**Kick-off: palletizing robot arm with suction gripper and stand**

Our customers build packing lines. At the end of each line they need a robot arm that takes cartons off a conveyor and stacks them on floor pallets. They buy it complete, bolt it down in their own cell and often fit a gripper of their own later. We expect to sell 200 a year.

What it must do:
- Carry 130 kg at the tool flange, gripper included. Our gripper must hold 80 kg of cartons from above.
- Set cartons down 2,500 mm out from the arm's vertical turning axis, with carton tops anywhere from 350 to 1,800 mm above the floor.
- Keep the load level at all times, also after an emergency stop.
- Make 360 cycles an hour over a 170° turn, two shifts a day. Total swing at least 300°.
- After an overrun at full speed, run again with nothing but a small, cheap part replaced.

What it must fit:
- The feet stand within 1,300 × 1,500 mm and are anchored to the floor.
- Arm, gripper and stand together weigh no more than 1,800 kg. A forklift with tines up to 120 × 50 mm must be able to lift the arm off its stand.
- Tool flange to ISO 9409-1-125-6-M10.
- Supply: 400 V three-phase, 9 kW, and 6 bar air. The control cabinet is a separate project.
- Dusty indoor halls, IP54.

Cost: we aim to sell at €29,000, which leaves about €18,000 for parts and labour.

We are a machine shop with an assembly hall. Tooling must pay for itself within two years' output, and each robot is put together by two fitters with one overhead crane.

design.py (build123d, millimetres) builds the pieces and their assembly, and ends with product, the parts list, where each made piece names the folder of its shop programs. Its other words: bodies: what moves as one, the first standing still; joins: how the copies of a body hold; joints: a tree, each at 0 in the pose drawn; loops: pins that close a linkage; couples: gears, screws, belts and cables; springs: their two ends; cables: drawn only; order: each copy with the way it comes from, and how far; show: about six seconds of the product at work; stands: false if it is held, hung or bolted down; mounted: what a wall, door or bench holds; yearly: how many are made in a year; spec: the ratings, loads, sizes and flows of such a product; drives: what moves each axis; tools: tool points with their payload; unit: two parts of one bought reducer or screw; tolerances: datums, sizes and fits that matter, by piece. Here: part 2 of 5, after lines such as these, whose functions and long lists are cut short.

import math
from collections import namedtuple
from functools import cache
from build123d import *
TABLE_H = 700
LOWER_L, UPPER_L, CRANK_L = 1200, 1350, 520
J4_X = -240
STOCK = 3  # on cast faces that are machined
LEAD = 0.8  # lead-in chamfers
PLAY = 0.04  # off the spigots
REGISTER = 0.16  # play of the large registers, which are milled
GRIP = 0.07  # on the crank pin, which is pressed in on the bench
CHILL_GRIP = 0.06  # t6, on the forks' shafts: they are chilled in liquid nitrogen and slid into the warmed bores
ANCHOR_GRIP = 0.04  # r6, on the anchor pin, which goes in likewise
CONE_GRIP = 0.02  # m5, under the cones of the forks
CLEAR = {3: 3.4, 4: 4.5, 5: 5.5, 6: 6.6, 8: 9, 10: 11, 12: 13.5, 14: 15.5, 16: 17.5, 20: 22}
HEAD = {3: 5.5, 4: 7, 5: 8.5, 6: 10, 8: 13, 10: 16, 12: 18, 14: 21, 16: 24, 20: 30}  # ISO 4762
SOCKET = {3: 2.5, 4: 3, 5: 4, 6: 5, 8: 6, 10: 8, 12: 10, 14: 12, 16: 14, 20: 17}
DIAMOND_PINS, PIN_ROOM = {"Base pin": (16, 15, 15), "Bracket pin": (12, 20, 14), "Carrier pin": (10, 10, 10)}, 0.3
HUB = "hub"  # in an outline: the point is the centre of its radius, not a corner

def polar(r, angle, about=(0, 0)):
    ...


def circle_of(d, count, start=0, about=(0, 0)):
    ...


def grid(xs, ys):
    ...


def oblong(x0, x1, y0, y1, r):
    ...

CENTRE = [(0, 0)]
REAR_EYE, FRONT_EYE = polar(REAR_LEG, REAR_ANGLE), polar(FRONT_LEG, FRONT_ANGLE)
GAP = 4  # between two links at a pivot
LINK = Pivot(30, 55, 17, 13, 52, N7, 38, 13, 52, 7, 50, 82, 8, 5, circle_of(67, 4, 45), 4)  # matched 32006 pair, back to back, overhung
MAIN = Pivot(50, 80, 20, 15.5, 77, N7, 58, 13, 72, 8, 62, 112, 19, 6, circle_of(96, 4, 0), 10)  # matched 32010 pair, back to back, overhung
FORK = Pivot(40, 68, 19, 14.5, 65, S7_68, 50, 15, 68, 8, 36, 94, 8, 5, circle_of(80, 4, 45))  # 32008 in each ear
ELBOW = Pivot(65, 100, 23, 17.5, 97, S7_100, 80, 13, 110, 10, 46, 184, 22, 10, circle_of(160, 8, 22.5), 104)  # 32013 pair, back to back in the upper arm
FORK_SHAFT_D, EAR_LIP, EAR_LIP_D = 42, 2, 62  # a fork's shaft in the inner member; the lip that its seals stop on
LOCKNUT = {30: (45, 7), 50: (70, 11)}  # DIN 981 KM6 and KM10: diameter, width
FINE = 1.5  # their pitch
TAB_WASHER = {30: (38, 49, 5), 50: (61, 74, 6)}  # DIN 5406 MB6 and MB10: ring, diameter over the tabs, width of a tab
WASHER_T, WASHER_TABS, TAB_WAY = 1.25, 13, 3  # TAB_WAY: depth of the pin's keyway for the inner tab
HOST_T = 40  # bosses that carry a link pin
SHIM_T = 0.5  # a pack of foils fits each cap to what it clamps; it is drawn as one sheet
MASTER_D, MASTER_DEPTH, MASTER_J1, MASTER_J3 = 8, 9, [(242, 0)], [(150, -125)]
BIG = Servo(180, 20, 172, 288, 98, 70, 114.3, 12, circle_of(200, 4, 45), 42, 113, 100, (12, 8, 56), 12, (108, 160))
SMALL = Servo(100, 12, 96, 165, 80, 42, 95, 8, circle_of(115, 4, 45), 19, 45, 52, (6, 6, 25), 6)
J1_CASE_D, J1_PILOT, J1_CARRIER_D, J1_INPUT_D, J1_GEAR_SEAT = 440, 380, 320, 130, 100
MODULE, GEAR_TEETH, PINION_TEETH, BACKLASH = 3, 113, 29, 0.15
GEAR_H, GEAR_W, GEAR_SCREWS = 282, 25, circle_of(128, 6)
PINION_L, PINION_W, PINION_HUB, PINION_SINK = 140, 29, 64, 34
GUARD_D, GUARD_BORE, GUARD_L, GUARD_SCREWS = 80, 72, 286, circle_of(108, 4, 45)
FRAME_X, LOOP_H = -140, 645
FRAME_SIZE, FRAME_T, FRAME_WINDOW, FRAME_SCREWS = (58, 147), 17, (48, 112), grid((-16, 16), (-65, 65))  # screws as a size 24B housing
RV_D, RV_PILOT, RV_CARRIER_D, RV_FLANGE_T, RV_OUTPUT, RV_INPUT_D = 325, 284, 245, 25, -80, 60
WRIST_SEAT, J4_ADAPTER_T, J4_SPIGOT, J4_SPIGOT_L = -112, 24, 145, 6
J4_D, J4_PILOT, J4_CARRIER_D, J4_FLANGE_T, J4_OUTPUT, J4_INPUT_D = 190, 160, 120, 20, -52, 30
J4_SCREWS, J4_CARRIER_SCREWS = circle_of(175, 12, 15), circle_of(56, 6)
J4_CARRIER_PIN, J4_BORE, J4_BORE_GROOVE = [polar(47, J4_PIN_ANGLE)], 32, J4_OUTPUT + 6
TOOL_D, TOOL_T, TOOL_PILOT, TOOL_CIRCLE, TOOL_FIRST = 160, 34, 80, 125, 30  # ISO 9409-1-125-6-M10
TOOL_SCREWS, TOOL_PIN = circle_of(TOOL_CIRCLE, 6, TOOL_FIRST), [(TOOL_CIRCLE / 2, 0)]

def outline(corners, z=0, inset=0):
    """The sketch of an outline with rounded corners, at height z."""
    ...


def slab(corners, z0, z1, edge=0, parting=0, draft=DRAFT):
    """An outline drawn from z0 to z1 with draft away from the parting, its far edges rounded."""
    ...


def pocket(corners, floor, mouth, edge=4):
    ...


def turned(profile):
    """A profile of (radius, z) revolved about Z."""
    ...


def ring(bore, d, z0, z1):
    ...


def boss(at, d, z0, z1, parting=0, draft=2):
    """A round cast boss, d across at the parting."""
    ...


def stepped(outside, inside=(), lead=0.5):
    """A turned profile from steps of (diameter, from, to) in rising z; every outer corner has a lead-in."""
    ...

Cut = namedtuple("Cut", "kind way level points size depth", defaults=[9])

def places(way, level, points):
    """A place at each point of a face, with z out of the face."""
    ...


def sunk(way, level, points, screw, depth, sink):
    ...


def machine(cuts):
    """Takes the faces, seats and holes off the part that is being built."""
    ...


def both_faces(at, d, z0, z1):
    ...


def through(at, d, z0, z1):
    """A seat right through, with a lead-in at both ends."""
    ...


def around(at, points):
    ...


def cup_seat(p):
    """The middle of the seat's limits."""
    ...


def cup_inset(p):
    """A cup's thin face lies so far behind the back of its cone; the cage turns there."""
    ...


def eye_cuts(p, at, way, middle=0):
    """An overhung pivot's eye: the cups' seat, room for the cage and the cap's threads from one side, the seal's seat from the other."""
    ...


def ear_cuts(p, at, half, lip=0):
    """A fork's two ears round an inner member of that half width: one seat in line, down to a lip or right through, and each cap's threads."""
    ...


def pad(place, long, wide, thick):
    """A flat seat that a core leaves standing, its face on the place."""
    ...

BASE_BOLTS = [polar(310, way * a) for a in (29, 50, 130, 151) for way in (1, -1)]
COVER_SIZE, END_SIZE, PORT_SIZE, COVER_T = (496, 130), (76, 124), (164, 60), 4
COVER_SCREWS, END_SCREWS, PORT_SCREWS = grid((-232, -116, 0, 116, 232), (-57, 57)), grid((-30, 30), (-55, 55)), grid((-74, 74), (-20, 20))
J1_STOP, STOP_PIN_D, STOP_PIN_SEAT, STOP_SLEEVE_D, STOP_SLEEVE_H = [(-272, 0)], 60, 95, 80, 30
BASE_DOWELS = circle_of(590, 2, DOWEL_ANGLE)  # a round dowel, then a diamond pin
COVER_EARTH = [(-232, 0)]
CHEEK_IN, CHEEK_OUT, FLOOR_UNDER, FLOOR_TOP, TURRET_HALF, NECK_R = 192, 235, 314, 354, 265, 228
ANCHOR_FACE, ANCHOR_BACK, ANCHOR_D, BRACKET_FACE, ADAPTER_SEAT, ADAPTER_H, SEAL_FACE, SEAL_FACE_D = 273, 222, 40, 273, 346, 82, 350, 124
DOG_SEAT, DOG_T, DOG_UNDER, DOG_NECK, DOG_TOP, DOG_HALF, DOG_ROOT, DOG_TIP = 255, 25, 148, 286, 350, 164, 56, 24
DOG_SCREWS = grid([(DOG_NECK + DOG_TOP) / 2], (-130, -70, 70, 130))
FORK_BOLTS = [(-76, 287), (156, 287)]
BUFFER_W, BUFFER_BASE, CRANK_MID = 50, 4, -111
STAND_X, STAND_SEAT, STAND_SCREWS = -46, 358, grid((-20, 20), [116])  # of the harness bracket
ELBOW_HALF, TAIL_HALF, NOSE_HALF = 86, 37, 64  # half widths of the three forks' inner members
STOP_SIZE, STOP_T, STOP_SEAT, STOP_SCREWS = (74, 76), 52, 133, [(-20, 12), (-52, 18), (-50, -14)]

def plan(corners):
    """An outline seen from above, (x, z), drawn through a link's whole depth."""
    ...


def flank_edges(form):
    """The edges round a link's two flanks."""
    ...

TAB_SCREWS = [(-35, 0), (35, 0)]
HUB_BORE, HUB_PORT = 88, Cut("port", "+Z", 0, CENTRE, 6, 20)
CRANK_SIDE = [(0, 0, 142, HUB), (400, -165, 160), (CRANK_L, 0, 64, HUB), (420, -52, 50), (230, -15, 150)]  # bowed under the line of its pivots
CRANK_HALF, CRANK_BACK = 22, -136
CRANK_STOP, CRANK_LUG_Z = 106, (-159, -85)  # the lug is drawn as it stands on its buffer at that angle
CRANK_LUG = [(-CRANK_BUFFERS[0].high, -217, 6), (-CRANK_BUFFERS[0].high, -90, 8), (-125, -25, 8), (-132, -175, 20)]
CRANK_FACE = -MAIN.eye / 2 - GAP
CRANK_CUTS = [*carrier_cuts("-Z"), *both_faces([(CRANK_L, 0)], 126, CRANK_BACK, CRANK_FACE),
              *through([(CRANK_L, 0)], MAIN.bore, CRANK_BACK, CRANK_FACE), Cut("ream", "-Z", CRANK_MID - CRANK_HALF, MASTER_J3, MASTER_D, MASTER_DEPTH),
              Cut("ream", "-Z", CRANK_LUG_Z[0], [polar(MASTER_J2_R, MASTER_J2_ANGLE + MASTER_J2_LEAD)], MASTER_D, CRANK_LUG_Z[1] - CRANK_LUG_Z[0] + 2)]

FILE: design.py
@cache
def crank_form():
    with BuildPart() as form:
        add(slab(CRANK_SIDE, CRANK_MID - CRANK_HALF, CRANK_MID + CRANK_HALF, 5, CRANK_MID))
        with Locations(Rot(0, 0, -CRANK_STOP)):
            add(slab(CRANK_LUG, *CRANK_LUG_Z, 3, CRANK_MID))
        add(boss((0, 0), 270, -CHEEK_OUT - RV_OUTPUT - 5 - STOCK, CRANK_MID, CRANK_MID))
        add(boss((CRANK_L, 0), 114, CRANK_BACK - STOCK, CRANK_FACE + STOCK, CRANK_MID))
        add(boss((0, 0), 150, -180, CRANK_MID - 10, CRANK_MID - 10, -3), mode=Mode.SUBTRACT)  # the web behind it keeps the reducer's grease in
        add(boss((0, 0), 236, CRANK_MID + 2, -80, CRANK_MID + 2, -15), mode=Mode.SUBTRACT)
    return form.part


def make_crank():
    with BuildPart() as crank:
        add(crank_form())
        machine(CRANK_CUTS)
    return crank.part


DRIVE_HALF, DRIVE_FRONT, DRIVE_BACK, RIB = 34, -40, -152, 12
DRIVE_FOOT = [(0, 0, 62, HUB), (130, DRIVE_BACK + 3, 40), (240, DRIVE_BACK + 3, 10), (240, DRIVE_FRONT - 3, 10), (165, DRIVE_FRONT - 3, 60)]
DRIVE_SIDE = [(112, DRIVE_BACK, 7), (1062, DRIVE_BACK + 6, 70), (LOWER_L, 0, 52, HUB), (1125, 20, 30), (1045, DRIVE_FRONT + 6, 60), (190, DRIVE_FRONT, 7)]
DRIVE_RIBS = [248, 478, 778]
DRIVE_CUTS = [*eye_cuts(MAIN, (0, 0), "+Z"), *both_faces([(LOWER_L, 0)], 96, -TAIL_HALF, TAIL_HALF),
              *through([(LOWER_L, 0)], FORK_SHAFT_D, -TAIL_HALF, TAIL_HALF)]


@cache
def drive_link_form():
    front, back, last = DRIVE_FRONT - RIB + 2, DRIVE_BACK + RIB + 3, DRIVE_RIBS[-1] + RIB / 2
    pockets = [oblong(a + RIB / 2, b - RIB / 2, back, front, 18) for a, b in zip(DRIVE_RIBS, DRIVE_RIBS[1:])]
    pockets.append([(last, back + 1, 18), (1058, back + 3, 58), (1146, -84, 18), (1114, -4, 18), (1048, front + 3, 72), (last, front + 1, 18)])
    with BuildPart() as form:
        add(slab(DRIVE_SIDE, -DRIVE_HALF, DRIVE_HALF, 4))
        add(slab(DRIVE_FOOT, -18, 18, 4))
        add(boss((0, 0), 121, -MAIN.eye / 2 - STOCK, MAIN.eye / 2 + STOCK))
        add(boss((LOWER_L, 0), 86, -TAIL_HALF - STOCK, TAIL_HALF + STOCK))
        add([pocket(corners, s * 6, s * (DRIVE_HALF + 1), 5) for corners in pockets for s in (1, -1)], mode=Mode.SUBTRACT)
    return form.part


def make_drive_link():
    with BuildPart() as link:
        add(drive_link_form())
        machine(DRIVE_CUTS)
    return link.part


LINK_HALF, LINK_EYE_R = 20, 45
REAR_SIDE = [(0, 0, LINK_EYE_R, HUB), (100, -35, 60), (LOWER_L - 100, -35, 60), (LOWER_L, 0, LINK_EYE_R, HUB), (LOWER_L - 100, 35, 60), (100, 35, 60)]
REAR_RIBS = [100, 362, 624, 886, 1110]
REAR_PAD, REAR_PAD_H = oblong(20, 90, -33, 33, 8), LINK_HALF + 3  # beside the lower eye, with a thread for a lifting eye
REAR_CUTS = [*eye_cuts(LINK, (0, 0), "+Z"), *eye_cuts(LINK, (LOWER_L, 0), "-Z"), Cut("tap", "+Z", REAR_PAD_H, [(56, 0)], 6, 12)]
FRONT_TOP, FRONT_UNDER = 68, -10
FRONT_SIDE = [(0, 0, LINK_EYE_R, HUB), (62, -36, 60), (165, FRONT_UNDER, 200), (UPPER_L - 165, FRONT_UNDER, 200), (UPPER_L - 62, -36, 60),
              (UPPER_L, 0, LINK_EYE_R, HUB), (UPPER_L - 48, 28, 20), (UPPER_L - 160, FRONT_TOP, 200), (160, FRONT_TOP, 200), (48, 28, 20)]
FRONT_RIBS = [231, 527, 823, 1119]
FRONT_CUTS = [*eye_cuts(LINK, (0, 0), "-Z"), *eye_cuts(LINK, (UPPER_L, 0), "+Z")]


def levelling_link_form(side, length, pockets, *pads):
    with BuildPart() as form:
        add([slab(side, -LINK_HALF, LINK_HALF, 3), *pads])
        add([boss((x, 0), 2 * LINK_EYE_R - 3, -LINK.eye / 2 - STOCK, LINK.eye / 2 + STOCK) for x in (0, length)])
        add([pocket(corners, s * 5, s * (LINK_HALF + 1)) for corners in pockets for s in (1, -1)], mode=Mode.SUBTRACT)
    return form.part


@cache
def rear_link_form():
    return levelling_link_form(REAR_SIDE, LOWER_L, [oblong(a + 5, b - 5, -26, 26, 14) for a, b in zip(REAR_RIBS, REAR_RIBS[1:])], slab(REAR_PAD, 0, REAR_PAD_H, 2))


@cache
def front_link_form():
    low, high, first = FRONT_UNDER + 9, FRONT_TOP - 9, FRONT_RIBS[0] - 5
    end = [(70, -24, 10), (164, low, 200), (first, low, 12), (first, high, 12), (162, high, 190), (70, 26, 10)]
    middle = [oblong(a + 5, b - 5, low, high, 12) for a, b in zip(FRONT_RIBS, FRONT_RIBS[1:])]
    return levelling_link_form(FRONT_SIDE, UPPER_L, [end, *middle, [(UPPER_L - x, y, r) for x, y, r in end[::-1]]])


def make_rear_link():
    with BuildPart() as link:
        add(rear_link_form())
        machine(REAR_CUTS)
    return link.part


def make_front_link():
    with BuildPart() as link:
        add(front_link_form())
        machine(FRONT_CUTS)
    return link.part


# Elbow triangle: from the elbow axis, z from the middle of its pin bosses
TRIANGLE_CUTS = [*eye_cuts(MAIN, (0, 0), "-Z", (HOST_T - MAIN.eye) / 2), *both_faces([REAR_EYE, FRONT_EYE], 86, -HOST_T / 2, HOST_T / 2),
                 *through([REAR_EYE, FRONT_EYE], LINK.bore, -HOST_T / 2, HOST_T / 2)]


@cache
def elbow_triangle_form():
    high = HOST_T / 2 + STOCK
    webs = [[(72, 4, 14), (384, 200, 14), (366, 270, 14), (60, 270, 14), (22, 76, 14)], [(4, 78, 14), (42, 270, 14), (-168, 270, 14), (-196, 186, 14), (-70, 30, 14)]]
    with BuildPart() as form:
        add(slab([(0, 0, 68, HUB), (*REAR_EYE, 42, HUB), (*FRONT_EYE, 42, HUB)], -16, 16, 4))
        add(boss((0, 0), 122, HOST_T / 2 - MAIN.eye - STOCK, high))
        add([boss(at, 72, -high, high) for at in (REAR_EYE, FRONT_EYE)])
        add([pocket(corners, s * 5, s * 17) for corners in webs for s in (1, -1)], mode=Mode.SUBTRACT)
    return form.part


def make_elbow_triangle():
    with BuildPart() as triangle:
        add(elbow_triangle_form())
        machine(TRIANGLE_CUTS)
    return triangle.part


# ---------------------------------------------------------------- wrist housing: from the wrist pivot, y up, z toward the near side
WRIST_HALF, WRIST_WALL, WRIST_RIM, POST_FACE = 100, 16, 36, -117
WRIST_SIDE = [(-400, WRIST_SEAT - 5, 10), (-110, WRIST_SEAT - 5, 60), (0, 0, 60, HUB), (-26, 66, 20), (*FRONT_EYE, 42, HUB), (-270, 246, 10), (-335, 205, 80), (-400, 0, 40)]
WRIST_WINDOW = [(-250, -64, 14), (-140, -70, 40), (-66, -36, 12), (-66, -4, 12), (-250, -10, 14)]
WRIST_OPENING = [(-200, 40, 14), (-58, 40, 14), (-200, 206, 10)]  # under the strut
# The taper rollers push the ears apart. The floor runs on into a web that ties them close round the arm's nose,
# and each wall thickens toward its ear
WRIST_FLOOR, WRIST_TAPER, WRIST_FILLET = WRIST_SEAT + 26, (-136, -72), 6
WEB_BACK, WEB_TIP, NOSE_ROOM = -90, -22, 71
WRIST_WEB = [(WEB_BACK, WRIST_FLOOR, 20), (WEB_BACK, -54, 8), (-62, -41, 6), (0, 0, NOSE_ROOM, HUB), (WEB_TIP, -70, 3), (WEB_TIP, -160, 12)]
WRIST_DRAIN, WRIST_DRAIN_D = [(-120, 0)], 8
WRIST_CLIPS, CLIP_SEAT = grid([-138], (70, -70)), 12  # lugs for the clips of the gripper's lines and of J4's
WRIST_HOLES = [Cut("tap", "+Y", CLIP_SEAT, WRIST_CLIPS, 6, 19)]
WRIST_CUTS = [
    *ear_cuts(FORK, (0, 0), NOSE_HALF, EAR_LIP), *both_faces([FRONT_EYE], 80, POST_FACE, POST_FACE + HOST_T),
    Cut("seat", "-Z", POST_FACE, [FRONT_EYE], LINK.bore, HOST_T + 1), Cut("pin", "+Z", WRIST_HALF, [(J4_X, -97)], MASTER_D, MASTER_DEPTH),
    Cut("flat", "-Y", WRIST_SEAT, [(-220, 0)], (280, 220)), Cut("seat", "-Y", WRIST_SEAT, [(J4_X, 0)], J4_SPIGOT, 30),
    Cut("tap", "-Y", WRIST_SEAT, around((J4_X, 0), J4_SCREWS), 8, 19), Cut("drill", "-Y", WRIST_SEAT, WRIST_DRAIN, WRIST_DRAIN_D, 28)]


@cache
def wrist_housing_form():
    ear = NOSE_HALF + GAP + FORK.eye + STOCK
    with BuildPart() as form:
        add(slab(WRIST_SIDE, -WRIST_HALF, WRIST_HALF, 4))
        add(plan([(J4_X - 6, 0, WRIST_HALF + 2, HUB), (200, -WRIST_HALF - 2, 5), (200, WRIST_HALF + 2, 5)]), mode=Mode.INTERSECT)
        add(boss((0, 0), 110, -ear, ear))
        add(boss(FRONT_EYE, 76, POST_FACE - STOCK, 0))
        add(pocket(WRIST_WINDOW, NOSE_HALF, WRIST_HALF + 1, 0), mode=Mode.SUBTRACT)
        add(pocket(WRIST_OPENING, -NOSE_HALF, -WRIST_HALF - 1, 0), mode=Mode.SUBTRACT)
    return form.part


@cache
def wrist_housing_room():
    inner, ear = WRIST_HALF - WRIST_WALL, NOSE_HALF + GAP
    side = [(WRIST_TAPER[0], inner, 40), (WRIST_TAPER[1], ear, 40), (200, ear, 5)]
    with BuildPart() as room:
        add(plan([(J4_X - 6, 0, inner, HUB), *[(x, -z, r) for x, z, r in side], *side[::-1]]))  # the tub, open to the arm
        add(slab([(-420, WRIST_FLOOR, 5), *WRIST_WEB, (120, -160, 12), (120, 330, 12), (-420, 330, 5)], -110, 110), mode=Mode.INTERSECT)
        fillet([e for e in flank_edges(room) if e.center().Y < 0], WRIST_FILLET)
        rim = [(WRIST_RIM, 130, 5), (WRIST_RIM, 46, 12), (170, -18, 300), (300, -140, 5), (340, 130, 5)]  # the wall climbs round the nose to the post
        extrude(Plane.YZ.offset(-420) * outline(rim), amount=160, dir=(1, 0, 0))
        extrude(outline([(-270, WRIST_RIM, 2), (-75, WRIST_RIM + 8, 60), (-20, 64, 20), (120, 64, 5), (120, 330, 5), (-270, 330, 5)]), amount=130, dir=(0, 0, 1))
        with Locations(places("+Y", WRIST_SEAT, [(J4_X, 0)])):
            add(ring(0, J4_SPIGOT - 9, -10, 30))
        add(boss(FRONT_EYE, 72, -120, POST_FACE + HOST_T + STOCK, POST_FACE + HOST_T + STOCK, -6), mode=Mode.SUBTRACT)
        add([pad(places("+Y", CLIP_SEAT, [(x, z + math.copysign(8, z))])[0], 20, 30, 16) for x, z in WRIST_CLIPS], mode=Mode.SUBTRACT)
    return room.part


def make_wrist_housing():
    with BuildPart() as housing:
        add(wrist_housing_form())
        add(wrist_housing_room(), mode=Mode.SUBTRACT)
        machine(WRIST_CUTS + WRIST_HOLES)
    return housing.part


# ---------------------------------------------------------------- balancer: distances from the elbow axis toward the anchor
BALANCER_Z = ANCHOR_FACE + GAP + LINK.eye / 2
BARREL_D, BARREL_WALL, BARREL_FROM, BARREL_TO = 220, 6, 165, 800  # cold-drawn tube, EN 10305-1
BARREL_BORE, BARREL_SEAT = 208.8, 219.2  # honed, and ground under the collar
HEAD_SPIGOT, HEAD_SPIGOT_L = BARREL_BORE - 0.2, 12
HEAD_CUTS = [*eye_cuts(MAIN, (0, 0), "+Z"), Cut("flat", "+X", BARREL_FROM + HEAD_SPIGOT_L, CENTRE, (240, 240)),
             Cut("spigot", "+X", BARREL_FROM, CENTRE, (HEAD_SPIGOT, 236), HEAD_SPIGOT_L + 1)]


@cache
def balancer_head_form():
    end = BARREL_FROM + HEAD_SPIGOT_L + 2
    with BuildPart() as form:
        with BuildSketch():
            with BuildLine():
                Polyline((64, 0), (70, 97), (134, 106), (144, 114), (158, 114), (BARREL_FROM - 1, 111), (end, 111), (end + 17, 0), close=True)
            make_face()
            fillet(vertices().sort_by(Axis.X)[1], 24)
        revolve(axis=Axis.X)
        add(slab([(0, 0, 63, HUB), (86, -88, 8), (86, 88, 8)], -20, 20, 5))
        add(boss((0, 0), 120, -MAIN.eye / 2 - STOCK, MAIN.eye / 2 + STOCK))
    return form.part


@cache
def balancer_head_room():
    return turned([(0, 88), (68, 91), (81, 104), (90, 180), (90, 300), (0, 305)]).rotate(Axis.Y, 90)


def make_balancer_head():
    with BuildPart() as head:
        add(balancer_head_form())
        add(balancer_head_room(), mode=Mode.SUBTRACT)
        machine(HEAD_CUTS)
    return head.part


COLLAR_D, COLLAR_FROM, COLLAR_CONE, COLLAR_TO, END_T, BARREL_SCREWS = 240, 768, 20, 838, 20, circle_of(222, 12, 15)
ROD_D, ROD_L, EYE_L, BUSH_D, BUSH_L, PISTON_T = 40, 620, 87, 48, 66, 35
SPRING_L, SPRING_FREE, PILOT_H = 592.1, 760, 14  # the inner spring stands on the outer one's pilots
Spring = namedtuple("Spring", "d wire coils free fitted hand")
OUTER_SPRING = Spring(201, 19, 11, SPRING_FREE, SPRING_L, "right")
INNER_SPRING = Spring(155, 15, 14, SPRING_FREE - 2 * PILOT_H, SPRING_L - 2 * PILOT_H, "left")
OUTER_PILOT, INNER_PILOT = [spring.d - 2 * spring.wire - 1 for spring in (OUTER_SPRING, INNER_SPRING)]
END_SEAT, PISTON_SEAT, BUSH_END, WIPER_D, WIPER_W = -6, -10, 3, 52, 7  # grease lies between the bush's end and the wiper
BAND_AT, BAND_W, BAND_T = -30, 15, 1.5  # the piston's guide band
BAND_D = BARREL_BORE - 0.2
COLLAR = [(BARREL_D / 2 + 3, COLLAR_FROM),
          *stepped([(COLLAR_D, COLLAR_FROM + COLLAR_CONE, COLLAR_TO)], [(BARREL_SEAT + 0.2, COLLAR_FROM, BARREL_TO), (BARREL_BORE, BARREL_TO, COLLAR_TO)], 1.5)[1:]]
COLLAR_CUTS = [Cut("tap", "+Z", COLLAR_TO, BARREL_SCREWS, 8, 18)]
END_PLATE = stepped([(92, BUSH_END - BUSH_L, END_SEAT - 2 * PILOT_H), (INNER_PILOT, END_SEAT - 2 * PILOT_H, END_SEAT - PILOT_H),
                     (OUTER_PILOT, END_SEAT - PILOT_H, END_SEAT), (BARREL_BORE - 0.2, END_SEAT, 0), (COLLAR_D, 0, END_T)],
                    [(BUSH_D, BUSH_END - BUSH_L, END_T - WIPER_W), (WIPER_D, END_T - WIPER_W, END_T)], 1)
END_PLATE_PORT = Cut("port", "+X", COLLAR_D / 2, [(0, 8.5)], 10, 97)
END_PLATE_CUTS = sunk("+Z", END_T, BARREL_SCREWS, 8, END_T + 1, 9)
GUIDE_BUSH = stepped([(60, -5, 0), (BUSH_D + 0.08, 0, BUSH_L)], [(ROD_D + 0.15, -5, BUSH_L)])
PISTON_TOP = PISTON_SEAT + 2 * PILOT_H
PISTON = stepped([(BARREL_BORE - 1.2, -PISTON_T, PISTON_SEAT), (OUTER_PILOT, PISTON_SEAT, PISTON_SEAT + PILOT_H), (INNER_PILOT, PISTON_SEAT + PILOT_H, PISTON_TOP)],
                 [(CLEAR[20], -PISTON_T, 0), (ROD_D + 0.1, 0, PISTON_TOP)], 1)
PISTON_GROOVE = Cut("spigot", "+Z", BAND_AT - 0.1, CENTRE, (BAND_D - 2 * BAND_T, BARREL_BORE), BAND_W + 0.2)
PISTON_VENTS = Cut("drill", "+Z", PISTON_TOP, circle_of(90, 4), 12, PISTON_TOP + PISTON_T + 1)
ROD_CUTS = [Cut("tap", "-Z", 0, CENTRE, 20, 38), Cut("tap", "+Z", ROD_L, CENTRE, 20, 32)]
ROD_EYE_CUTS = [*eye_cuts(LINK, (0, 0), "+Z"), Cut("flat", "-X", -EYE_L, CENTRE, (110, 60)), Cut("tap", "-X", -EYE_L, CENTRE, 20, 32)]


@cache
def rod_eye_form():
    with BuildPart() as form:
        add(slab([(0, 0, 47, HUB), (-EYE_L - STOCK, 47, 6), (-EYE_L - STOCK, -47, 6)], -LINK_HALF, LINK_HALF, 3))
        add(boss((0, 0), 90, -LINK.eye / 2 - STOCK, LINK.eye / 2 + STOCK))
    return form.part


def make_rod_eye():
    with BuildPart() as eye:
        add(rod_eye_form())
        machine(ROD_EYE_CUTS)
    return eye.part


def turned_piece(profile, cuts=()):
    with BuildPart() as piece:
        add(turned(profile))
        machine(cuts)
    return piece.part


def make_balancer_barrel():
    with BuildPart() as barrel:
        add(ring(BARREL_BORE, BARREL_D, BARREL_FROM, BARREL_TO))
        add(ring(BARREL_SEAT, COLLAR_D, COLLAR_FROM, BARREL_TO), mode=Mode.SUBTRACT)
    return barrel.part


def make_barrel_collar():
    return turned_piece(COLLAR, COLLAR_CUTS)


def make_barrel_end_plate():
    return turned_piece(END_PLATE, [*END_PLATE_CUTS, END_PLATE_PORT])


def make_guide_bush():
    return turned_piece(GUIDE_BUSH)


def make_spring_piston():
    return turned_piece(PISTON, [PISTON_GROOVE, PISTON_VENTS])


def make_balancer_rod():
    return turned_piece([(0, 0), (ROD_D / 2, 0), (ROD_D / 2, ROD_L), (0, ROD_L)], ROD_CUTS)


def make_outer_spring():
    return ring(OUTER_SPRING.d - 2 * OUTER_SPRING.wire, OUTER_SPRING.d, 0, OUTER_SPRING.fitted)


def make_inner_spring():
    return ring(INNER_SPRING.d - 2 * INNER_SPRING.wire, INNER_SPRING.d, 0, INNER_SPRING.fitted)


# ---------------------------------------------------------------- pins, shafts, spacers and caps: z out from the face that carries the pivot
def pair_end(p):
    return p.spacer_l + 2 * p.width + p.apart


def cap_reach(p):
    """From an overhung eye's face down to the outer cup."""
    return GAP + p.eye - pair_end(p) + cup_inset(p)


def journal(p, z=0):
    """The step of an overhung pin that carries two bearings, the tab washer and the locknut."""
    return (p.bore - 0.02, z + p.spacer_l, z + pair_end(p) + LOCKNUT[p.bore][1] + 3)


def journal_thread(p, z=0):
    return {"male": True, "d": p.bore, "pitch": FINE, "from": [0, 0, journal(p, z)[2]], "to": [0, 0, z + pair_end(p) - 3]}


def journal_keyway(p, z=0):
    """For the washer's inner tab; it is open at the pin's end."""
    wide = TAB_WASHER[p.bore][2] + 0.5
    start, end = z + pair_end(p) - 4, journal(p, z)[2] + 4
    return Cut("slot", "+X", p.bore / 2, [(0, (start + end) / 2)], (wide, end - start), TAB_WAY)


def cap_cuts(p, top=None):
    screws = sunk("+Z", p.cap_t, p.screws, p.screw, p.cap_t + 1, p.screw)
    return screws + [Cut("tap", "+Z", top, CENTRE, 6, 15)] * bool(top)


CRANK_T = CRANK_FACE - CRANK_BACK
LINK_PIN = stepped([(56, -HOST_T - 8, -HOST_T), (LINK.bore - 0.02, -HOST_T, journal(LINK)[2])], lead=1)
PIN_SOCKET, PIN_SOCKET_L = 12, 10  # a hexagon key in its threaded end holds a link pin against its locknut
LINK_PIN_CUTS = [Cut("sink", "+Z", journal(LINK)[2], CENTRE, PIN_SOCKET + 0.2, PIN_SOCKET_L + 4), journal_keyway(LINK)]
CRANK_PIN = stepped([(76, -CRANK_T - 10, -CRANK_T), (MAIN.bore + GRIP, -CRANK_T, -4), (MAIN.bore - 0.02, 0, journal(MAIN)[2])], lead=1)
ANCHOR_END = ANCHOR_BACK + 1 - ANCHOR_FACE
ANCHOR_PIN = stepped([(ANCHOR_D + ANCHOR_GRIP, ANCHOR_END, 0), (64, 0, 3), (LINK.spacer_d, 3, LINK.spacer_l), journal(LINK)], lead=1)
ANCHOR_PIN_CUTS = [Cut("tap", "-Z", ANCHOR_END, CENTRE, 12, 26)]
# The elbow's shaft stands in both ears and carries the balancer on its near end. One screw draws shaft, flange, spacers, cones,
# distance sleeve and trunnion into a solid tie across the fork
EAR_FACE, CONE_BACK, NECK_D, NECK_END = ELBOW_HALF + GAP + ELBOW.eye, ELBOW.apart / 2 + ELBOW.width, 88, BALANCER_Z - MAIN.eye / 2 - GAP
ELBOW_SHAFT = stepped([(ELBOW.bore - 0.02, -EAR_FACE - 2, EAR_FACE + ELBOW.cap_t), (NECK_D, EAR_FACE + ELBOW.cap_t, NECK_END),
                       (MAIN.spacer_d, NECK_END, NECK_END + MAIN.spacer_l), journal(MAIN, NECK_END)], lead=1)
ELBOW_SHAFT_CUTS = [Cut("tap", "-Z", -EAR_FACE - 2, CENTRE, 16, 35)]
TRUNNION_L = LINK.eye + GAP - POST_FACE - EAR_FACE
FOOT_END, TRUNNION_END, TIE_SINK = CONE_BACK + ELBOW.spacer_l - EAR_FACE, journal(MAIN, TRUNNION_L)[2], 20
ELBOW_FOOT = [(ELBOW.outer - PLAY, FOOT_END, SHIM_T), (ELBOW.cap_d, SHIM_T, ELBOW.cap_t)]
ELBOW_FLANGE = stepped(ELBOW_FOOT, [(ELBOW.bore, FOOT_END, ELBOW.cap_t)], 1)
TRIANGLE_TRUNNION = stepped([*ELBOW_FOOT, (NECK_D, ELBOW.cap_t, TRUNNION_L), (MAIN.spacer_d, TRUNNION_L, TRUNNION_L + MAIN.spacer_l), journal(MAIN, TRUNNION_L)],
                            [(ELBOW.bore, FOOT_END, 4), (0, 4, TRUNNION_END)], 1)
ELBOW_FLANGE_CUTS = cap_cuts(ELBOW)
TRUNNION_CUTS = ELBOW_FLANGE_CUTS + sunk("+Z", TRUNNION_END, CENTRE, 16, TRUNNION_END - 3, TIE_SINK) + [journal_keyway(MAIN, TRUNNION_L)]
# The sleeve is turned too long by SLEEVE_STOCK at each end. With the cups pressed home and the cones rolled in, the gap between the cones is
# measured, and the sleeve is ground to it within 0.01. The screw (200 N m, 80 kN) then shortens it by 0.03: that is the preload
SLEEVE_D, SLEEVE_HALF, SLEEVE_STOCK = 75, ELBOW.apart / 2, 0.45
SLEEVE_COLLAR, SLEEVE_BODY, SLEEVE_WAIST = HUB_BORE - 1.4, 46, 40  # two collars centre it in the hub until the shaft comes

ELBOW_SLEEVE = stepped([(SLEEVE_D, -SLEEVE_HALF, -SLEEVE_BODY), (SLEEVE_COLLAR, -SLEEVE_BODY, SLEEVE_BODY), (SLEEVE_D, SLEEVE_BODY, SLEEVE_HALF)],
                       [(ELBOW.bore + 0.1, -SLEEVE_HALF, SLEEVE_HALF)], LEAD)
SLEEVE_GROOVE = Cut("spigot", "+Z", -SLEEVE_WAIST, CENTRE, (SLEEVE_D, HUB_BORE), 2 * SLEEVE_WAIST)
LINK_CAP_H, FORK_CAP_H, CAP_CROWN, CAP_LEAD = 15, 10, 6, 0.3  # a cap's spigot bears on the thin face of the outer cup, clear of the cage
LINK_CAP = stepped([(cup_seat(LINK) - 2 * PLAY, -cap_reach(LINK), SHIM_T), (LINK.cap_d, SHIM_T, LINK.cap_t), (54, LINK.cap_t, LINK_CAP_H)],
                   [(LINK.cage, -cap_reach(LINK), 2), (48, 2, LINK_CAP_H - CAP_CROWN), (0, LINK_CAP_H - CAP_CROWN, LINK_CAP_H)], CAP_LEAD)
MAIN_CAP = stepped([(cup_seat(MAIN) - 2 * PLAY, -cap_reach(MAIN), SHIM_T), (MAIN.cap_d, SHIM_T, MAIN.cap_t)],
                   [(MAIN.cage, -cap_reach(MAIN), MAIN.cap_t - CAP_CROWN), (0, MAIN.cap_t - CAP_CROWN, MAIN.cap_t)], CAP_LEAD)
FORK_CAP = stepped([(cup_seat(FORK) - 2 * PLAY, -6, SHIM_T), (FORK.cap_d, SHIM_T, FORK.cap_t), (FORK.outer, FORK.cap_t, FORK_CAP_H)],
                   [(58, -6, -2), (0, -2, FORK_CAP_H)], LEAD)
LINK_CAP_CUTS = [*cap_cuts(LINK, LINK_CAP_H), Cut("tap", "+Z", LINK.cap_t, circle_of(67, 2), 5, LINK.cap_t + 1)]  # with two jacking threads
MAIN_CAP_CUTS = [*cap_cuts(MAIN, MAIN.cap_t), Cut("sink", "+Z", MAIN.cap_t, circle_of(30, 3, -20), 6, 3)]  # with holes for a pin spanner
FORK_CAP_CUTS = cap_cuts(FORK, FORK_CAP_H)
LINK_SPACER, CRANK_SPACER, FORK_SPACER, ELBOW_SPACER = [
    stepped([(p.spacer_d, 0, p.spacer_l)], [(p.bore + 0.1, 0, p.spacer_l)]) for p in (LINK, MAIN, FORK, ELBOW)]
# A fork's shaft goes in chilled as far as its collar, and comes out by the thread in that end
FORK_REACH = FORK.spacer_l + FORK.width
CONE_SEAT, CHILL_SEAT = FORK_SEATS = FORK.bore + CONE_GRIP, FORK_SHAFT_D + CHILL_GRIP  # ground
TAIL_SHAFT, WRIST_SHAFT = [
    stepped([(CONE_SEAT, -half - FORK_REACH, -half), (CHILL_SEAT, 4 - half, half), (FORK.spacer_d, half, half + FORK.spacer_l),
             (CONE_SEAT, half + FORK.spacer_l, half + FORK_REACH)], lead=1.2) for half in (TAIL_HALF, NOSE_HALF)]
TAIL_SHAFT_CUTS, WRIST_SHAFT_CUTS = [[Cut("tap", "+Z", half + FORK_REACH, CENTRE, 16, 20)] for half in (TAIL_HALF, NOSE_HALF)]
STOP_PIN_TOP, STOP_PIN_SINK = STOP_SLEEVE_H + 4, 25
STOP_PIN = stepped([(STOP_PIN_D - 0.02, -STOP_PIN_SEAT, STOP_SLEEVE_H), (STOP_PIN_D + 6, STOP_SLEEVE_H, STOP_PIN_TOP)], lead=1)
STOP_PIN_CUTS = sunk("+Z", STOP_PIN_TOP, CENTRE, 10, STOP_PIN_TOP + STOP_PIN_SEAT + 1, STOP_PIN_SINK)


def make_link_pin():
    with BuildPart() as pin:
        add(turned(LINK_PIN))
        machine(LINK_PIN_CUTS)
        with BuildSketch(Plane.XY.offset(journal(LINK)[2])):
            RegularPolygon(PIN_SOCKET / 2, 6, major_radius=False)
        extrude(amount=-PIN_SOCKET_L, mode=Mode.SUBTRACT)
    return pin.part


def make_j1_stop_pin():
    return turned_piece(STOP_PIN, STOP_PIN_CUTS)


def make_crank_pin():
    return turned_piece(CRANK_PIN, [journal_keyway(MAIN)])


def make_anchor_pin():
    return turned_piece(ANCHOR_PIN, [*ANCHOR_PIN_CUTS, journal_keyway(LINK)])


def make_triangle_trunnion():
    return turned_piece(TRIANGLE_TRUNNION, TRUNNION_CUTS)


def make_elbow_flange():
    return turned_piece(ELBOW_FLANGE, ELBOW_FLANGE_CUTS)


def make_elbow_sleeve():
    return turned_piece(ELBOW_SLEEVE, [SLEEVE_GROOVE])


def make_link_cap():
    return turned_piece(LINK_CAP, LINK_CAP_CUTS)


def make_main_cap():
    return turned_piece(MAIN_CAP, MAIN_CAP_CUTS)


def make_fork_cap():
    return turned_piece(FORK_CAP, FORK_CAP_CUTS)


def make_link_spacer():
    return turned_piece(LINK_SPACER)


def make_crank_spacer():
    return turned_piece(CRANK_SPACER)


def make_fork_spacer():
    return turned_piece(FORK_SPACER)


def make_elbow_spacer():
    return turned_piece(ELBOW_SPACER)


def make_elbow_shaft():
    return turned_piece(ELBOW_SHAFT, [*ELBOW_SHAFT_CUTS, journal_keyway(MAIN, NECK_END)])


def make_tail_shaft():
    return turned_piece(TAIL_SHAFT, TAIL_SHAFT_CUTS)


def make_wrist_shaft():
    return turned_piece(WRIST_SHAFT, WRIST_SHAFT_CUTS)


# ---------------------------------------------------------------- J1 gears and guard tube
SHAFT_STEP = 8  # from a motor's flange to the shoulder of its shaft
KEYWAY = BIG.shaft / 2 + 3.3  # DIN 6885
PINION_BORE = BIG.shaft + 0.02  # ground after hardening
PINION = stepped([(MODULE * (PINION_TEETH + 2), 0, PINION_W), (PINION_HUB, PINION_W, PINION_L)], [(56, 0, PINION_SINK), (PINION_BORE, PINION_SINK, PINION_L)])
RETAINER_T = 6
PINION_RETAINER = stepped([(54, 0, RETAINER_T)], [(CLEAR[12], 0, RETAINER_T)])  # a second one holds the anchor pin


def teeth(count):
    """The sketch of an involute wheel, with a tooth on +x."""
    pitch = MODULE * count / 2
    base, root, tip = pitch * math.cos(math.radians(20)), pitch - 1.25 * MODULE, pitch + MODULE + 0.2

    def involute(r):
        return math.tan(math.acos(min(base / r, 1))) - math.acos(min(base / r, 1))

    def flank(r, k, side):
        half = (math.pi * MODULE / 2 - BACKLASH) / (2 * pitch) + involute(pitch) - involute(r)
        return polar(r, 360 * k / count + side * math.degrees(half))

    low, edges = max(base, root), []
    for k in range(count):
        for side in (-1, 1):
            edges.append(Edge.make_three_point_arc(*[flank(r, k, side) for r in (low, (low + tip) / 2, tip)]))
            if low > root:
                edges.append(Edge.make_line(flank(root, k, side), flank(low, k, side)))
        edges += [Edge.make_line(flank(tip, k, -1), flank(tip, k, 1)), Edge.make_line(flank(root, k, 1), flank(root, k + 1, -1))]
    return Face(Wire.combine(edges)[0])


GEAR_D = MODULE * (GEAR_TEETH + 2)


def centre_gear_blank(bore):
    with BuildSketch() as blank:
        Circle(GEAR_D / 2 + 2)
        Circle(bore / 2, mode=Mode.SUBTRACT)
        with PolarLocations(115, 6, 30):
            Circle(32, mode=Mode.SUBTRACT)
    return blank.face()


GEAR_CUTS = [Cut("seat", "-Z", 0, CENTRE, J1_GEAR_SEAT, GEAR_W + 0.5), Cut("spigot", "-Z", GEAR_W + 0.5, CENTRE, (GEAR_D, GEAR_D + 10), GEAR_W + 1),
             Cut("drill", "+Z", GEAR_W, GEAR_SCREWS, CLEAR[8], GEAR_W + 1)]


def make_centre_gear():
    with BuildPart() as gear:
        extrude(centre_gear_blank(J1_GEAR_SEAT - 4), GEAR_W)
        extrude(teeth(GEAR_TEETH), 2 * GEAR_W, both=True, mode=Mode.INTERSECT)
        machine(GEAR_CUTS)
    return gear.part


def make_pinion():
    with BuildPart() as pinion:
        add(turned(PINION))
        extrude(teeth(PINION_TEETH), 2 * PINION_L, both=True, mode=Mode.INTERSECT)
        with Locations((0, 0, PINION_SINK)):
            Box(KEYWAY, BIG.key[0], PINION_L, align=(Align.MIN, Align.CENTER, Align.MIN), mode=Mode.SUBTRACT)
    return pinion.part


def make_pinion_retainer():
    return turned_piece(PINION_RETAINER)


GUARD_GROUND = GUARD_D - 0.1  # the lip seal and the O-ring run on it
GUARD_SKIN = [(GUARD_GROUND / 2, 0), (GUARD_GROUND / 2, GUARD_L - 1.5), (GUARD_GROUND / 2 - 0.4, GUARD_L)]


def make_guard_tube():
    return turned([(GUARD_BORE / 2, 0), *GUARD_SKIN, (GUARD_BORE / 2, GUARD_L)])


def plate(shape, *holes):
    """The sketch of a flat piece: its outline less (points, a diameter or a window's size)."""
    with BuildSketch() as flat:
        add(shape)
        for points, size in holes:
            with Locations(points):
                if isinstance(size, tuple):
                    RectangleRounded(*size, 3, mode=Mode.SUBTRACT)
                else:
                    Circle(size / 2, mode=Mode.SUBTRACT)
    return flat.face()


def panel(size, r):
    return outline(oblong(-size[0] / 2, size[0] / 2, -size[1] / 2, size[1] / 2, r))


def flat_piece(sketch, thickness, cuts=()):
    with BuildPart() as piece:
        extrude(sketch, thickness, dir=(0, 0, 1))
        machine(cuts)
    return piece.part


def shim_flat(p):
    return plate(Face(Wire.make_circle(p.cap_d / 2 - 1)), (CENTRE, p.outer + 0.6), (p.screws, CLEAR[p.screw]))


def make_link_shim():
    return flat_piece(shim_flat(LINK), SHIM_T)


def make_main_shim():
    return flat_piece(shim_flat(MAIN), SHIM_T)


def make_fork_shim():
    return flat_piece(shim_flat(FORK), SHIM_T)


def make_elbow_shim():
    return flat_piece(shim_flat(ELBOW), SHIM_T)


GUARD_FLANGE_T = 6


def guard_flange_flat():
    return plate(Face(Wire.make_circle(64)), (CENTRE, GUARD_D + 0.2), (GUARD_SCREWS, CLEAR[6]))


def make_guard_flange():
    return flat_piece(guard_flange_flat(), GUARD_FLANGE_T)


# ---------------------------------------------------------------- J4 adapter and tool flange
J4_ADAPTER = stepped([(J4_D, -J4_ADAPTER_T, 0), (J4_SPIGOT - REGISTER, 0, J4_SPIGOT_L)], [(J4_PILOT, -J4_ADAPTER_T, -14), (45, -14, 1), (SMALL.pilot, 1, J4_SPIGOT_L)], LEAD)
J4_PORTS = [Cut("port", "+Y", J4_D / 2, [(0, -7)], 6, 45)]  # grease goes in above the reducer
J4_ADAPTER_CUTS = [Cut("drill", "+Z", 0, J4_SCREWS, CLEAR[8], J4_ADAPTER_T + 1), Cut("tap", "+Z", J4_SPIGOT_L, SMALL.screws, 8, 15),
                   *J4_PORTS, Cut("drill", "-Z", -14, [(0, 54)], 4, 7)]
TOOL_RECESS, TOOL_SINK, TOOL_TOP = 8, 14, TOOL_T + 10
TOOL_FLANGE = stepped([(TOOL_D, 0, TOOL_T), (J4_BORE - PLAY, TOOL_T, TOOL_TOP)], [(TOOL_PILOT, 0, TOOL_RECESS), (0, TOOL_RECESS, TOOL_TOP)], LEAD)
TOOL_PORT = Cut("port", "-Z", TOOL_RECESS, CENTRE, 6, TOOL_TOP - TOOL_RECESS + 1)  # and comes out below it
TOOL_MASTER = Cut("ream", "-Y", -TOOL_D / 2, [(0, TOOL_T - MASTER_D)], MASTER_D, MASTER_DEPTH)
TOOL_FLANGE_CUTS = [Cut("tap", "-Z", 0, TOOL_SCREWS, 10, 18), Cut("pin", "-Z", 0, TOOL_PIN, 10, 12), Cut("pin", "+Z", TOOL_T, J4_CARRIER_PIN, 10, 10),
                    *sunk("-Z", TOOL_RECESS, J4_CARRIER_SCREWS, 14, TOOL_T - TOOL_RECESS + 1, TOOL_SINK)]


def make_j4_adapter():
    return turned_piece(J4_ADAPTER, J4_ADAPTER_CUTS)


def make_tool_flange():
    return turned_piece(TOOL_FLANGE, [*TOOL_FLANGE_CUTS, TOOL_PORT, TOOL_MASTER])


# ---------------------------------------------------------------- stop blocks, brackets and fork pockets
DOG_CUTS = [Cut("drill", "+Z", DOG_T, [p[::-1] for p in DOG_SCREWS], CLEAR[20], DOG_T + 1)]
STOP_SINK = 12
STOP_CUTS = sunk("+Z", STOP_T, STOP_SCREWS, 10, STOP_T + 0.3, STOP_SINK)
TAB_T, TAB_FOOT, TAB_HOLE = 4, 67, 55  # the bracket is for an outer hose pack, which this gripper does without
TAB_SIDE = [(54, 14), (42, 88), (17, 90), (9, 75), (-29, 77), (-21, 14), (-54, 14)]
# The two tubes of a side lie in line and take one tine, up to 120 x 50; the robot is carried with its lower arm leaning right back
POCKET_X, POCKET_H, POCKET_TUBE, POCKET_L, POCKET_T, GUSSET_T = 196, 219, (140, 80, 6, 9), 100, 15, 10
POCKET_MID = (FORK_BOLTS[0][0] + FORK_BOLTS[1][0]) / 2


def make_stop_block():
    with BuildPart() as block:
        Box(*STOP_SIZE, STOP_T, align=(Align.MAX, Align.CENTER, Align.MIN))
        machine(STOP_CUTS)
    return block.part


def stop_dog_flat():
    side = [(DOG_TIP / 2, DOG_UNDER, 4), (DOG_ROOT / 2, DOG_NECK, 16), (DOG_HALF, DOG_NECK, 8), (DOG_HALF, DOG_TOP, 8)]
    return outline(side + [(-x, y, r) for x, y, r in side[::-1]])


def make_stop_dog():
    return flat_piece(stop_dog_flat(), DOG_T, DOG_CUTS)


def make_hose_bracket():
    half, bend = TAB_SIDE[0][0], 2 * TAB_T
    with BuildPart() as bracket:
        with BuildSketch():
            Polygon((half, bend), *TAB_SIDE, (-half, bend), align=None)
        extrude(amount=TAB_T)
        with BuildSketch(Plane.YZ):
            with Locations((bend, bend)):
                Circle(bend)
                Circle(TAB_T, mode=Mode.SUBTRACT)
            Rectangle(bend, bend, align=Align.MIN, mode=Mode.INTERSECT)
            with Locations((0, bend)):
                Rectangle(TAB_T, TAB_FOOT - bend, align=Align.MIN)
        extrude(amount=half, both=True)
        machine([Cut("drill", "+Y", TAB_T, around((0, TAB_HOLE), TAB_SCREWS), CLEAR[6], TAB_T)])
    return bracket.part


STAND_T, STAND_W, STAND_WEB, STAND_TOE, STAND_TOP, STAND_END = 6, 72, 88, 134, 428, -76
WING_END, WING_UNDER, SHELF_FRONT, GUIDE_D = 91, 385, FRAME_X - STAND_X - 32, 64  # the shelf carries the frame, and a grommet that centres the harness on J1
STAND_FRAME, STAND_GUIDE = (FRAME_X - STAND_X, 0), (-STAND_X, 0)
STAND_CUTS = [Cut("drill", "-Y", STAND_SEAT, STAND_SCREWS, CLEAR[8], STAND_T + 1), Cut("tap", "+Y", STAND_TOP, around(STAND_FRAME, FRAME_SCREWS), 5, STAND_T + 2)]


def make_harness_bracket():
    t, half = STAND_T, STAND_W / 2
    web, foot, shelf = STAND_WEB + t / 2, STAND_SEAT + t / 2, STAND_TOP - t / 2
    with BuildPart() as bracket:
        for start, x0, x1 in (([(foot, STAND_TOE), (foot, web)], -half, half), ([(WING_UNDER, web)], half, WING_END)):
            with BuildSketch(Plane.YZ.offset(x0)):
                with BuildLine():
                    FilletPolyline(*start, (shelf, web), (shelf, STAND_END), radius=1.5 * t)
                trace(line_width=t)
            extrude(amount=x1 - x0, dir=(1, 0, 0))
        with Locations((SHELF_FRONT, shelf)):
            Box(-half - SHELF_FRONT, t, -2 * STAND_END, align=(Align.MIN, Align.CENTER, Align.CENTER))
        with BuildSketch(Plane.XZ.offset(-STAND_TOP)):
            with Locations(STAND_FRAME):
                RectangleRounded(*FRAME_WINDOW, 3)
            with Locations(STAND_GUIDE):
                Circle(GUIDE_D / 2)
        extrude(amount=t, mode=Mode.SUBTRACT)
        machine(STAND_CUTS)
    return bracket.part


def box_tube(section, length):
    w, h, wall, r = section
    with BuildPart() as tube:
        with BuildSketch():
            RectangleRounded(w, h, r)
            RectangleRounded(w - 2 * wall, h - 2 * wall, r - wall, mode=Mode.SUBTRACT)
        extrude(amount=length)
    return tube.part


def pocket_plate_flat():
    side = [(141, 217, 8), (141, 179, 4), (251, 179, 4), (251, 313, 10)]
    return plate(outline(side + [(-x, y, r) for x, y, r in side[::-1]]), (around((-POCKET_MID, 0), FORK_BOLTS), CLEAR[20]))


def pocket_gusset_flat():
    return Face(Wire.make_polygon([(0, 0), (128, 0), (128, 8), (16, 54), (0, 54)]))


def make_pocket_plate():
    return flat_piece(pocket_plate_flat(), POCKET_T)


def make_pocket_tube():
    return box_tube(POCKET_TUBE, POCKET_L)


def make_pocket_gusset():
    return flat_piece(pocket_gusset_flat(), GUSSET_T)


# ---------------------------------------------------------------- covers of the connector box
# The covers, the hatch and the foot of the base are bedded in liquid gasket, which is not drawn
SOCKETS, SOCKET_HOLE, SOCKET_SCREWS = [(10, 0), (150, 0)], (35, 65), grid((-16, 16), (-41.5, 41.5))  # size 10B bulkhead housings
DOOR_AT, DOOR_SIZE, DOOR_SCREWS = (-104, 0), (138, 94), grid((-62, 62), (-40, 40))
BOARD_SIZE, BOARD_T, BOARD_SCREWS, STANDOFF_L, STANDOFF_D = (100, 62), 1.6, grid((-45, 45), (-26, 26)), 10, 4.2
BOARD_PLUG, CELL_AT, CELL_PEGS = (-20, 17), (-26, -17), [(2.75, 6), (49.23, -6)]  # pegs of the Keystone 2460 holder
PORT_GLANDS = [(-50, 0), (-22, 0)]
ALL_SOCKET_SCREWS = [p for at in SOCKETS for p in around(at, SOCKET_SCREWS)]
COVER_CUTS = [Cut("tap", "+Z", COVER_T, ALL_SOCKET_SCREWS + around(DOOR_AT, DOOR_SCREWS), 4, COVER_T + 2)]
DOOR_CUTS = [Cut("drill", "+Z", COVER_T, BOARD_SCREWS, STANDOFF_D, COVER_T + 1)]


def connector_cover_flat():
    return plate(panel(COVER_SIZE, 5), (COVER_SCREWS, CLEAR[5]), (COVER_EARTH, CLEAR[6]), (SOCKETS, SOCKET_HOLE), ([DOOR_AT], (108, 70)))


def end_cover_flat():
    return plate(panel(END_SIZE, 5), (END_SCREWS, CLEAR[5]))


def air_port_cover_flat():
    return plate(panel(PORT_SIZE, 5), (PORT_SCREWS, CLEAR[5]), (PORT_GLANDS, 16))


def battery_door_flat():
    return plate(panel(DOOR_SIZE, 5), (DOOR_SCREWS, CLEAR[4]))


def make_connector_cover():
    return flat_piece(connector_cover_flat(), COVER_T, COVER_CUTS)


def make_end_cover():
    return flat_piece(end_cover_flat(), COVER_T)


def make_air_port_cover():
    return flat_piece(air_port_cover_flat(), COVER_T)


def make_battery_door():
    return flat_piece(battery_door_flat(), COVER_T, DOOR_CUTS)


def make_backup_board():
    return flat_piece(plate(Face.make_rect(*BOARD_SIZE), (BOARD_SCREWS, 3.2), (around(CELL_AT, CELL_PEGS), 2.64)), BOARD_T)


# ---------------------------------------------------------------- table: z from the underside of its top, x and y as the base's
TOP_SIZE, TOP_X, TUBE_HOLE = (1080, 1260), 110, (450, -400)
TOP_PLATE, TOP_T, TABLE_FOOT_T = 25, 23, 20  # the top is faced, drilled and reamed after the table is welded
LEG, RAIL, LEG_X, LEG_Y = (100, 100, 5, 8), (80, 140, 5, 8), 478, 568  # box sections: sizes, wall, corner
LEG_L, BEAM_X = TABLE_H - TOP_T - TABLE_FOOT_T, 345
TABLE_EARTH, HATCH_HOLE, HATCH_D, HATCH_SCREWS = [(595, -210)], 310, 360, circle_of(336, 6)  # the hatch lets a key reach the J1 carrier's screws
TOP_CUTS = [Cut("tap", "+Z", TOP_T, BASE_BOLTS, 20, TOP_T + 6), Cut("ream", "+Z", TOP_T, BASE_DOWELS[:1], 16, TOP_T + 6),
            Cut("ream", "+Z", TOP_T, BASE_DOWELS[1:], *DIAMOND_PINS["Base pin"][:2]),
            Cut("tap", "+Z", TOP_T, TABLE_EARTH, 6, 13), Cut("tap", "-Z", 0, HATCH_SCREWS, 5, 11)]
SHORT_RAIL_L, LONG_RAIL_L, BEAM_L = 2 * LEG_X - LEG[0], 2 * LEG_Y - LEG[0], 2 * LEG_Y - RAIL[0]


def table_top_flat():
    return plate(Pos(TOP_X, 0) * panel(TOP_SIZE, 10), ([TUBE_HOLE], 70), (CENTRE, HATCH_HOLE))


def table_hatch_flat():
    return plate(Face(Wire.make_circle(HATCH_D / 2)), (HATCH_SCREWS, CLEAR[5]), (CENTRE, 8))  # what drips down the guard tube drains here


def table_foot_flat():
    return plate(panel((220, 220), 12), (grid((-82, 82), (-82, 82)), CLEAR[20]), (CENTRE, 20))


def make_table_top():
    return flat_piece(table_top_flat(), TOP_T, TOP_CUTS)


def make_table_hatch():
    return flat_piece(table_hatch_flat(), COVER_T)


def make_table_foot():
    return flat_piece(table_foot_flat(), TABLE_FOOT_T)


def make_table_leg():
    return box_tube(LEG, LEG_L)


def make_short_rail():
    return box_tube(RAIL, SHORT_RAIL_L)


def make_long_rail():
    return box_tube(RAIL, LONG_RAIL_L)


def make_table_beam():
    return box_tube(RAIL, BEAM_L)


# ---------------------------------------------------------------- gripper: x along its bars
BAR_L, BAR_W, BAR_H, BAR_Y, BAR_WEB, BAR_GROOVE = 876, 115, 48, 95, 28, (2.5, 6)
BAR_CHAMBERS = [(0, 40), (-44, 16), (44, 16)]  # middle and width; the middle one carries the vacuum
BAR_SCREWS, BAR_CAP_T, CAP_SLOT = [(-BAR_WEB, 0), (BAR_WEB, 0)], 14, 9
GASKET_T, GASKET_GAP, LIMITER_D = 3, 2, 11  # closed-cell foam under each cap; steel sleeves set its squeeze and take the screws' force
LIMITER_L = GASKET_GAP + BAR_CAP_T - CAP_SLOT
MOUNT_SIZE, MOUNT_T, MOUNT_X, MOUNT_SINK = (260, 305), 20, (-110, 110), 10.5
BRIDGE_SIZE, BRIDGE_T, BRIDGE_X, BRIDGE_PITCH = (90, 158), 6, 385, (-28, 28)
EJECTOR_SIZE, EJECTOR_X, EJECTOR_PORTS = (200, 66, 60), 345, grid((262, 305), (-16, 16))  # air in, then vacuum
CUP_X, CUP_D, BAR_PORT = [110 * (k - 3.5) for k in range(8)], 95, 395
CUP_STEM, CUP_BELLOWS = 18, 40  # the stems alone reach below the ejector
MOUNT_SCREWS = grid(MOUNT_X, [s * BAR_Y + w for s in (-1, 1) for w in (-BAR_WEB, BAR_WEB)])
BRIDGE_SCREWS, EJECTOR_SCREWS = grid(BRIDGE_PITCH, (BAR_WEB - BAR_Y, BAR_Y - BAR_WEB)), grid(BRIDGE_PITCH, [0])
# The gripper comes off whole: two of the flange's screws lie between the bars, and four pass through the bars' idle side chambers,
# behind the middle four cups, which are unscrewed first
TOOL_TURN, ACCESS_D = 30, 18
GRIPPER_SCREWS, GRIPPER_PIN = circle_of(TOOL_CIRCLE, 6, TOOL_FIRST + TOOL_TURN), [polar(TOOL_CIRCLE / 2, TOOL_TURN)]
BAR_ACCESS = Cut("drill", "+Z", BAR_H / 2, [(x, y - math.copysign(BAR_Y, y)) for x, y in GRIPPER_SCREWS if abs(y) > ACCESS_D], ACCESS_D, BAR_H + 1)
BAR_CUTS = [BAR_ACCESS, Cut("tap", "+Z", BAR_H / 2, around((BRIDGE_X, 0), grid(BRIDGE_PITCH, (-BAR_WEB, BAR_WEB))), 8, 17),
            Cut("drill", "+Z", BAR_H / 2, grid(MOUNT_X, (-BAR_WEB, BAR_WEB)), CLEAR[8], BAR_H + 1),
            Cut("tap", "+Z", BAR_H / 2, [(BAR_PORT, 0)], 12, 12), Cut("tap", "-Z", -BAR_H / 2, grid(CUP_X, [0]), 12, 12),
            Cut("tap", "+X", BAR_L / 2, BAR_SCREWS, 8, 17), Cut("tap", "-X", -BAR_L / 2, BAR_SCREWS, 8, 17)]
MOUNT_CLIP = [(122, 0)]
MOUNT_CUTS = [Cut("seat", "+Z", MOUNT_T, CENTRE, TOOL_PILOT, 8), Cut("pin", "+Z", MOUNT_T, GRIPPER_PIN, 10, 10), Cut("tap", "+Z", MOUNT_T, MOUNT_CLIP, 6, 13),
              *sunk("-Z", 0, GRIPPER_SCREWS, 10, MOUNT_T + 1, MOUNT_SINK), Cut("tap", "-Z", 0, MOUNT_SCREWS, 8, MOUNT_T + 3)]
BAR_CAP_CUTS = [Cut("slot", "+Z", BAR_CAP_T, BAR_SCREWS, (28, 14), CAP_SLOT), Cut("drill", "+Z", BAR_CAP_T - CAP_SLOT, BAR_SCREWS, LIMITER_D, 5.3)]
CENTRING_RING = stepped([(TOOL_PILOT - PLAY, -8, 7.5)], [(60, -8, 7.5)], LEAD)


def bar_section():
    with BuildSketch() as section:
        add(plate(panel((BAR_W, BAR_H), 3), *[([(middle, 0)], (width, BAR_H - 16)) for middle, width in BAR_CHAMBERS]))
        with Locations(grid((-BAR_W / 2, BAR_W / 2), [0])):
            Rectangle(2 * BAR_GROOVE[0], BAR_GROOVE[1], mode=Mode.SUBTRACT)
    return section.face()


def make_suction_bar():
    with BuildPart() as bar:
        extrude(Plane.YZ * bar_section(), BAR_L / 2, both=True)
        machine(BAR_CUTS)
    return bar.part


def make_bar_cap():
    return flat_piece(Face.make_rect(BAR_W, BAR_H), BAR_CAP_T, BAR_CAP_CUTS)


def bar_gasket_flat():
    return plate(panel((BAR_W, BAR_H), 3), (BAR_SCREWS, LIMITER_D + 0.4))


def make_bar_gasket():
    return flat_piece(bar_gasket_flat(), GASKET_T)


def gripper_plate_flat():
    return plate(panel(MOUNT_SIZE, 12), (CENTRE, 60))


def ejector_bridge_flat():
    return plate(panel(BRIDGE_SIZE, 6), (BRIDGE_SCREWS + EJECTOR_SCREWS, CLEAR[8]))


def make_gripper_plate():
    return flat_piece(gripper_plate_flat(), MOUNT_T, MOUNT_CUTS)


def make_ejector_bridge():
    return flat_piece(ejector_bridge_flat(), BRIDGE_T)


def make_centring_ring():
    return turned_piece(CENTRING_RING)


# ---------------------------------------------------------------- bought parts
@cache
def screw(standard, d, length):
    r = d / 2
    with BuildPart() as part:
        add(turned([(0, -length), (r - 0.6, -length), (r, 0.6 - length), (r, 0), (0, 0)]))
        if standard == "ISO4017":
            with BuildSketch():
                RegularPolygon(0.75 * d, 6, major_radius=False)
            extrude(amount=0.625 * d)
        elif standard == "ISO4026":
            with BuildSketch():
                RegularPolygon(d / 4, 6, major_radius=False)
            extrude(amount=-0.39 * d, mode=Mode.SUBTRACT)
        else:
            rim, top = (HEAD[d] / 2, d) if standard == "ISO4762" else (0.95 * d, 0.55 * d)
            crown = [(rim, 0.9 * d), (0.88 * rim, d)] if standard == "ISO4762" else [(rim, 0.08 * d), (0.76 * d, 0.36 * d), (0.42 * d, top)]
            add(turned([(0, 0), (rim, 0), *crown, (0, top)]))
            with BuildSketch(Plane.XY.offset(top)):
                RegularPolygon(SOCKET[d] / 2 if standard == "ISO4762" else 0.3 * d, 6, major_radius=False)
            extrude(amount=-0.55 * top, mode=Mode.SUBTRACT)
    return part.part


def bearing_rings(p):
    """Cone with its rollers, and cup, of a taper roller bearing; the cone's back is on z = 0."""
    front, wide = cup_inset(p), p.cage / 2 - 0.5
    narrow = wide - p.cup * math.tan(math.radians(15))
    return (turned([(p.bore / 2, 0), ((p.bore + p.outer) / 4, 0), (wide, front), (narrow, p.width), (p.bore / 2, p.width)]),
            turned([(wide + PLAY, front), (p.outer / 2, front), (p.outer / 2, p.width), (narrow + PLAY, p.width)]))
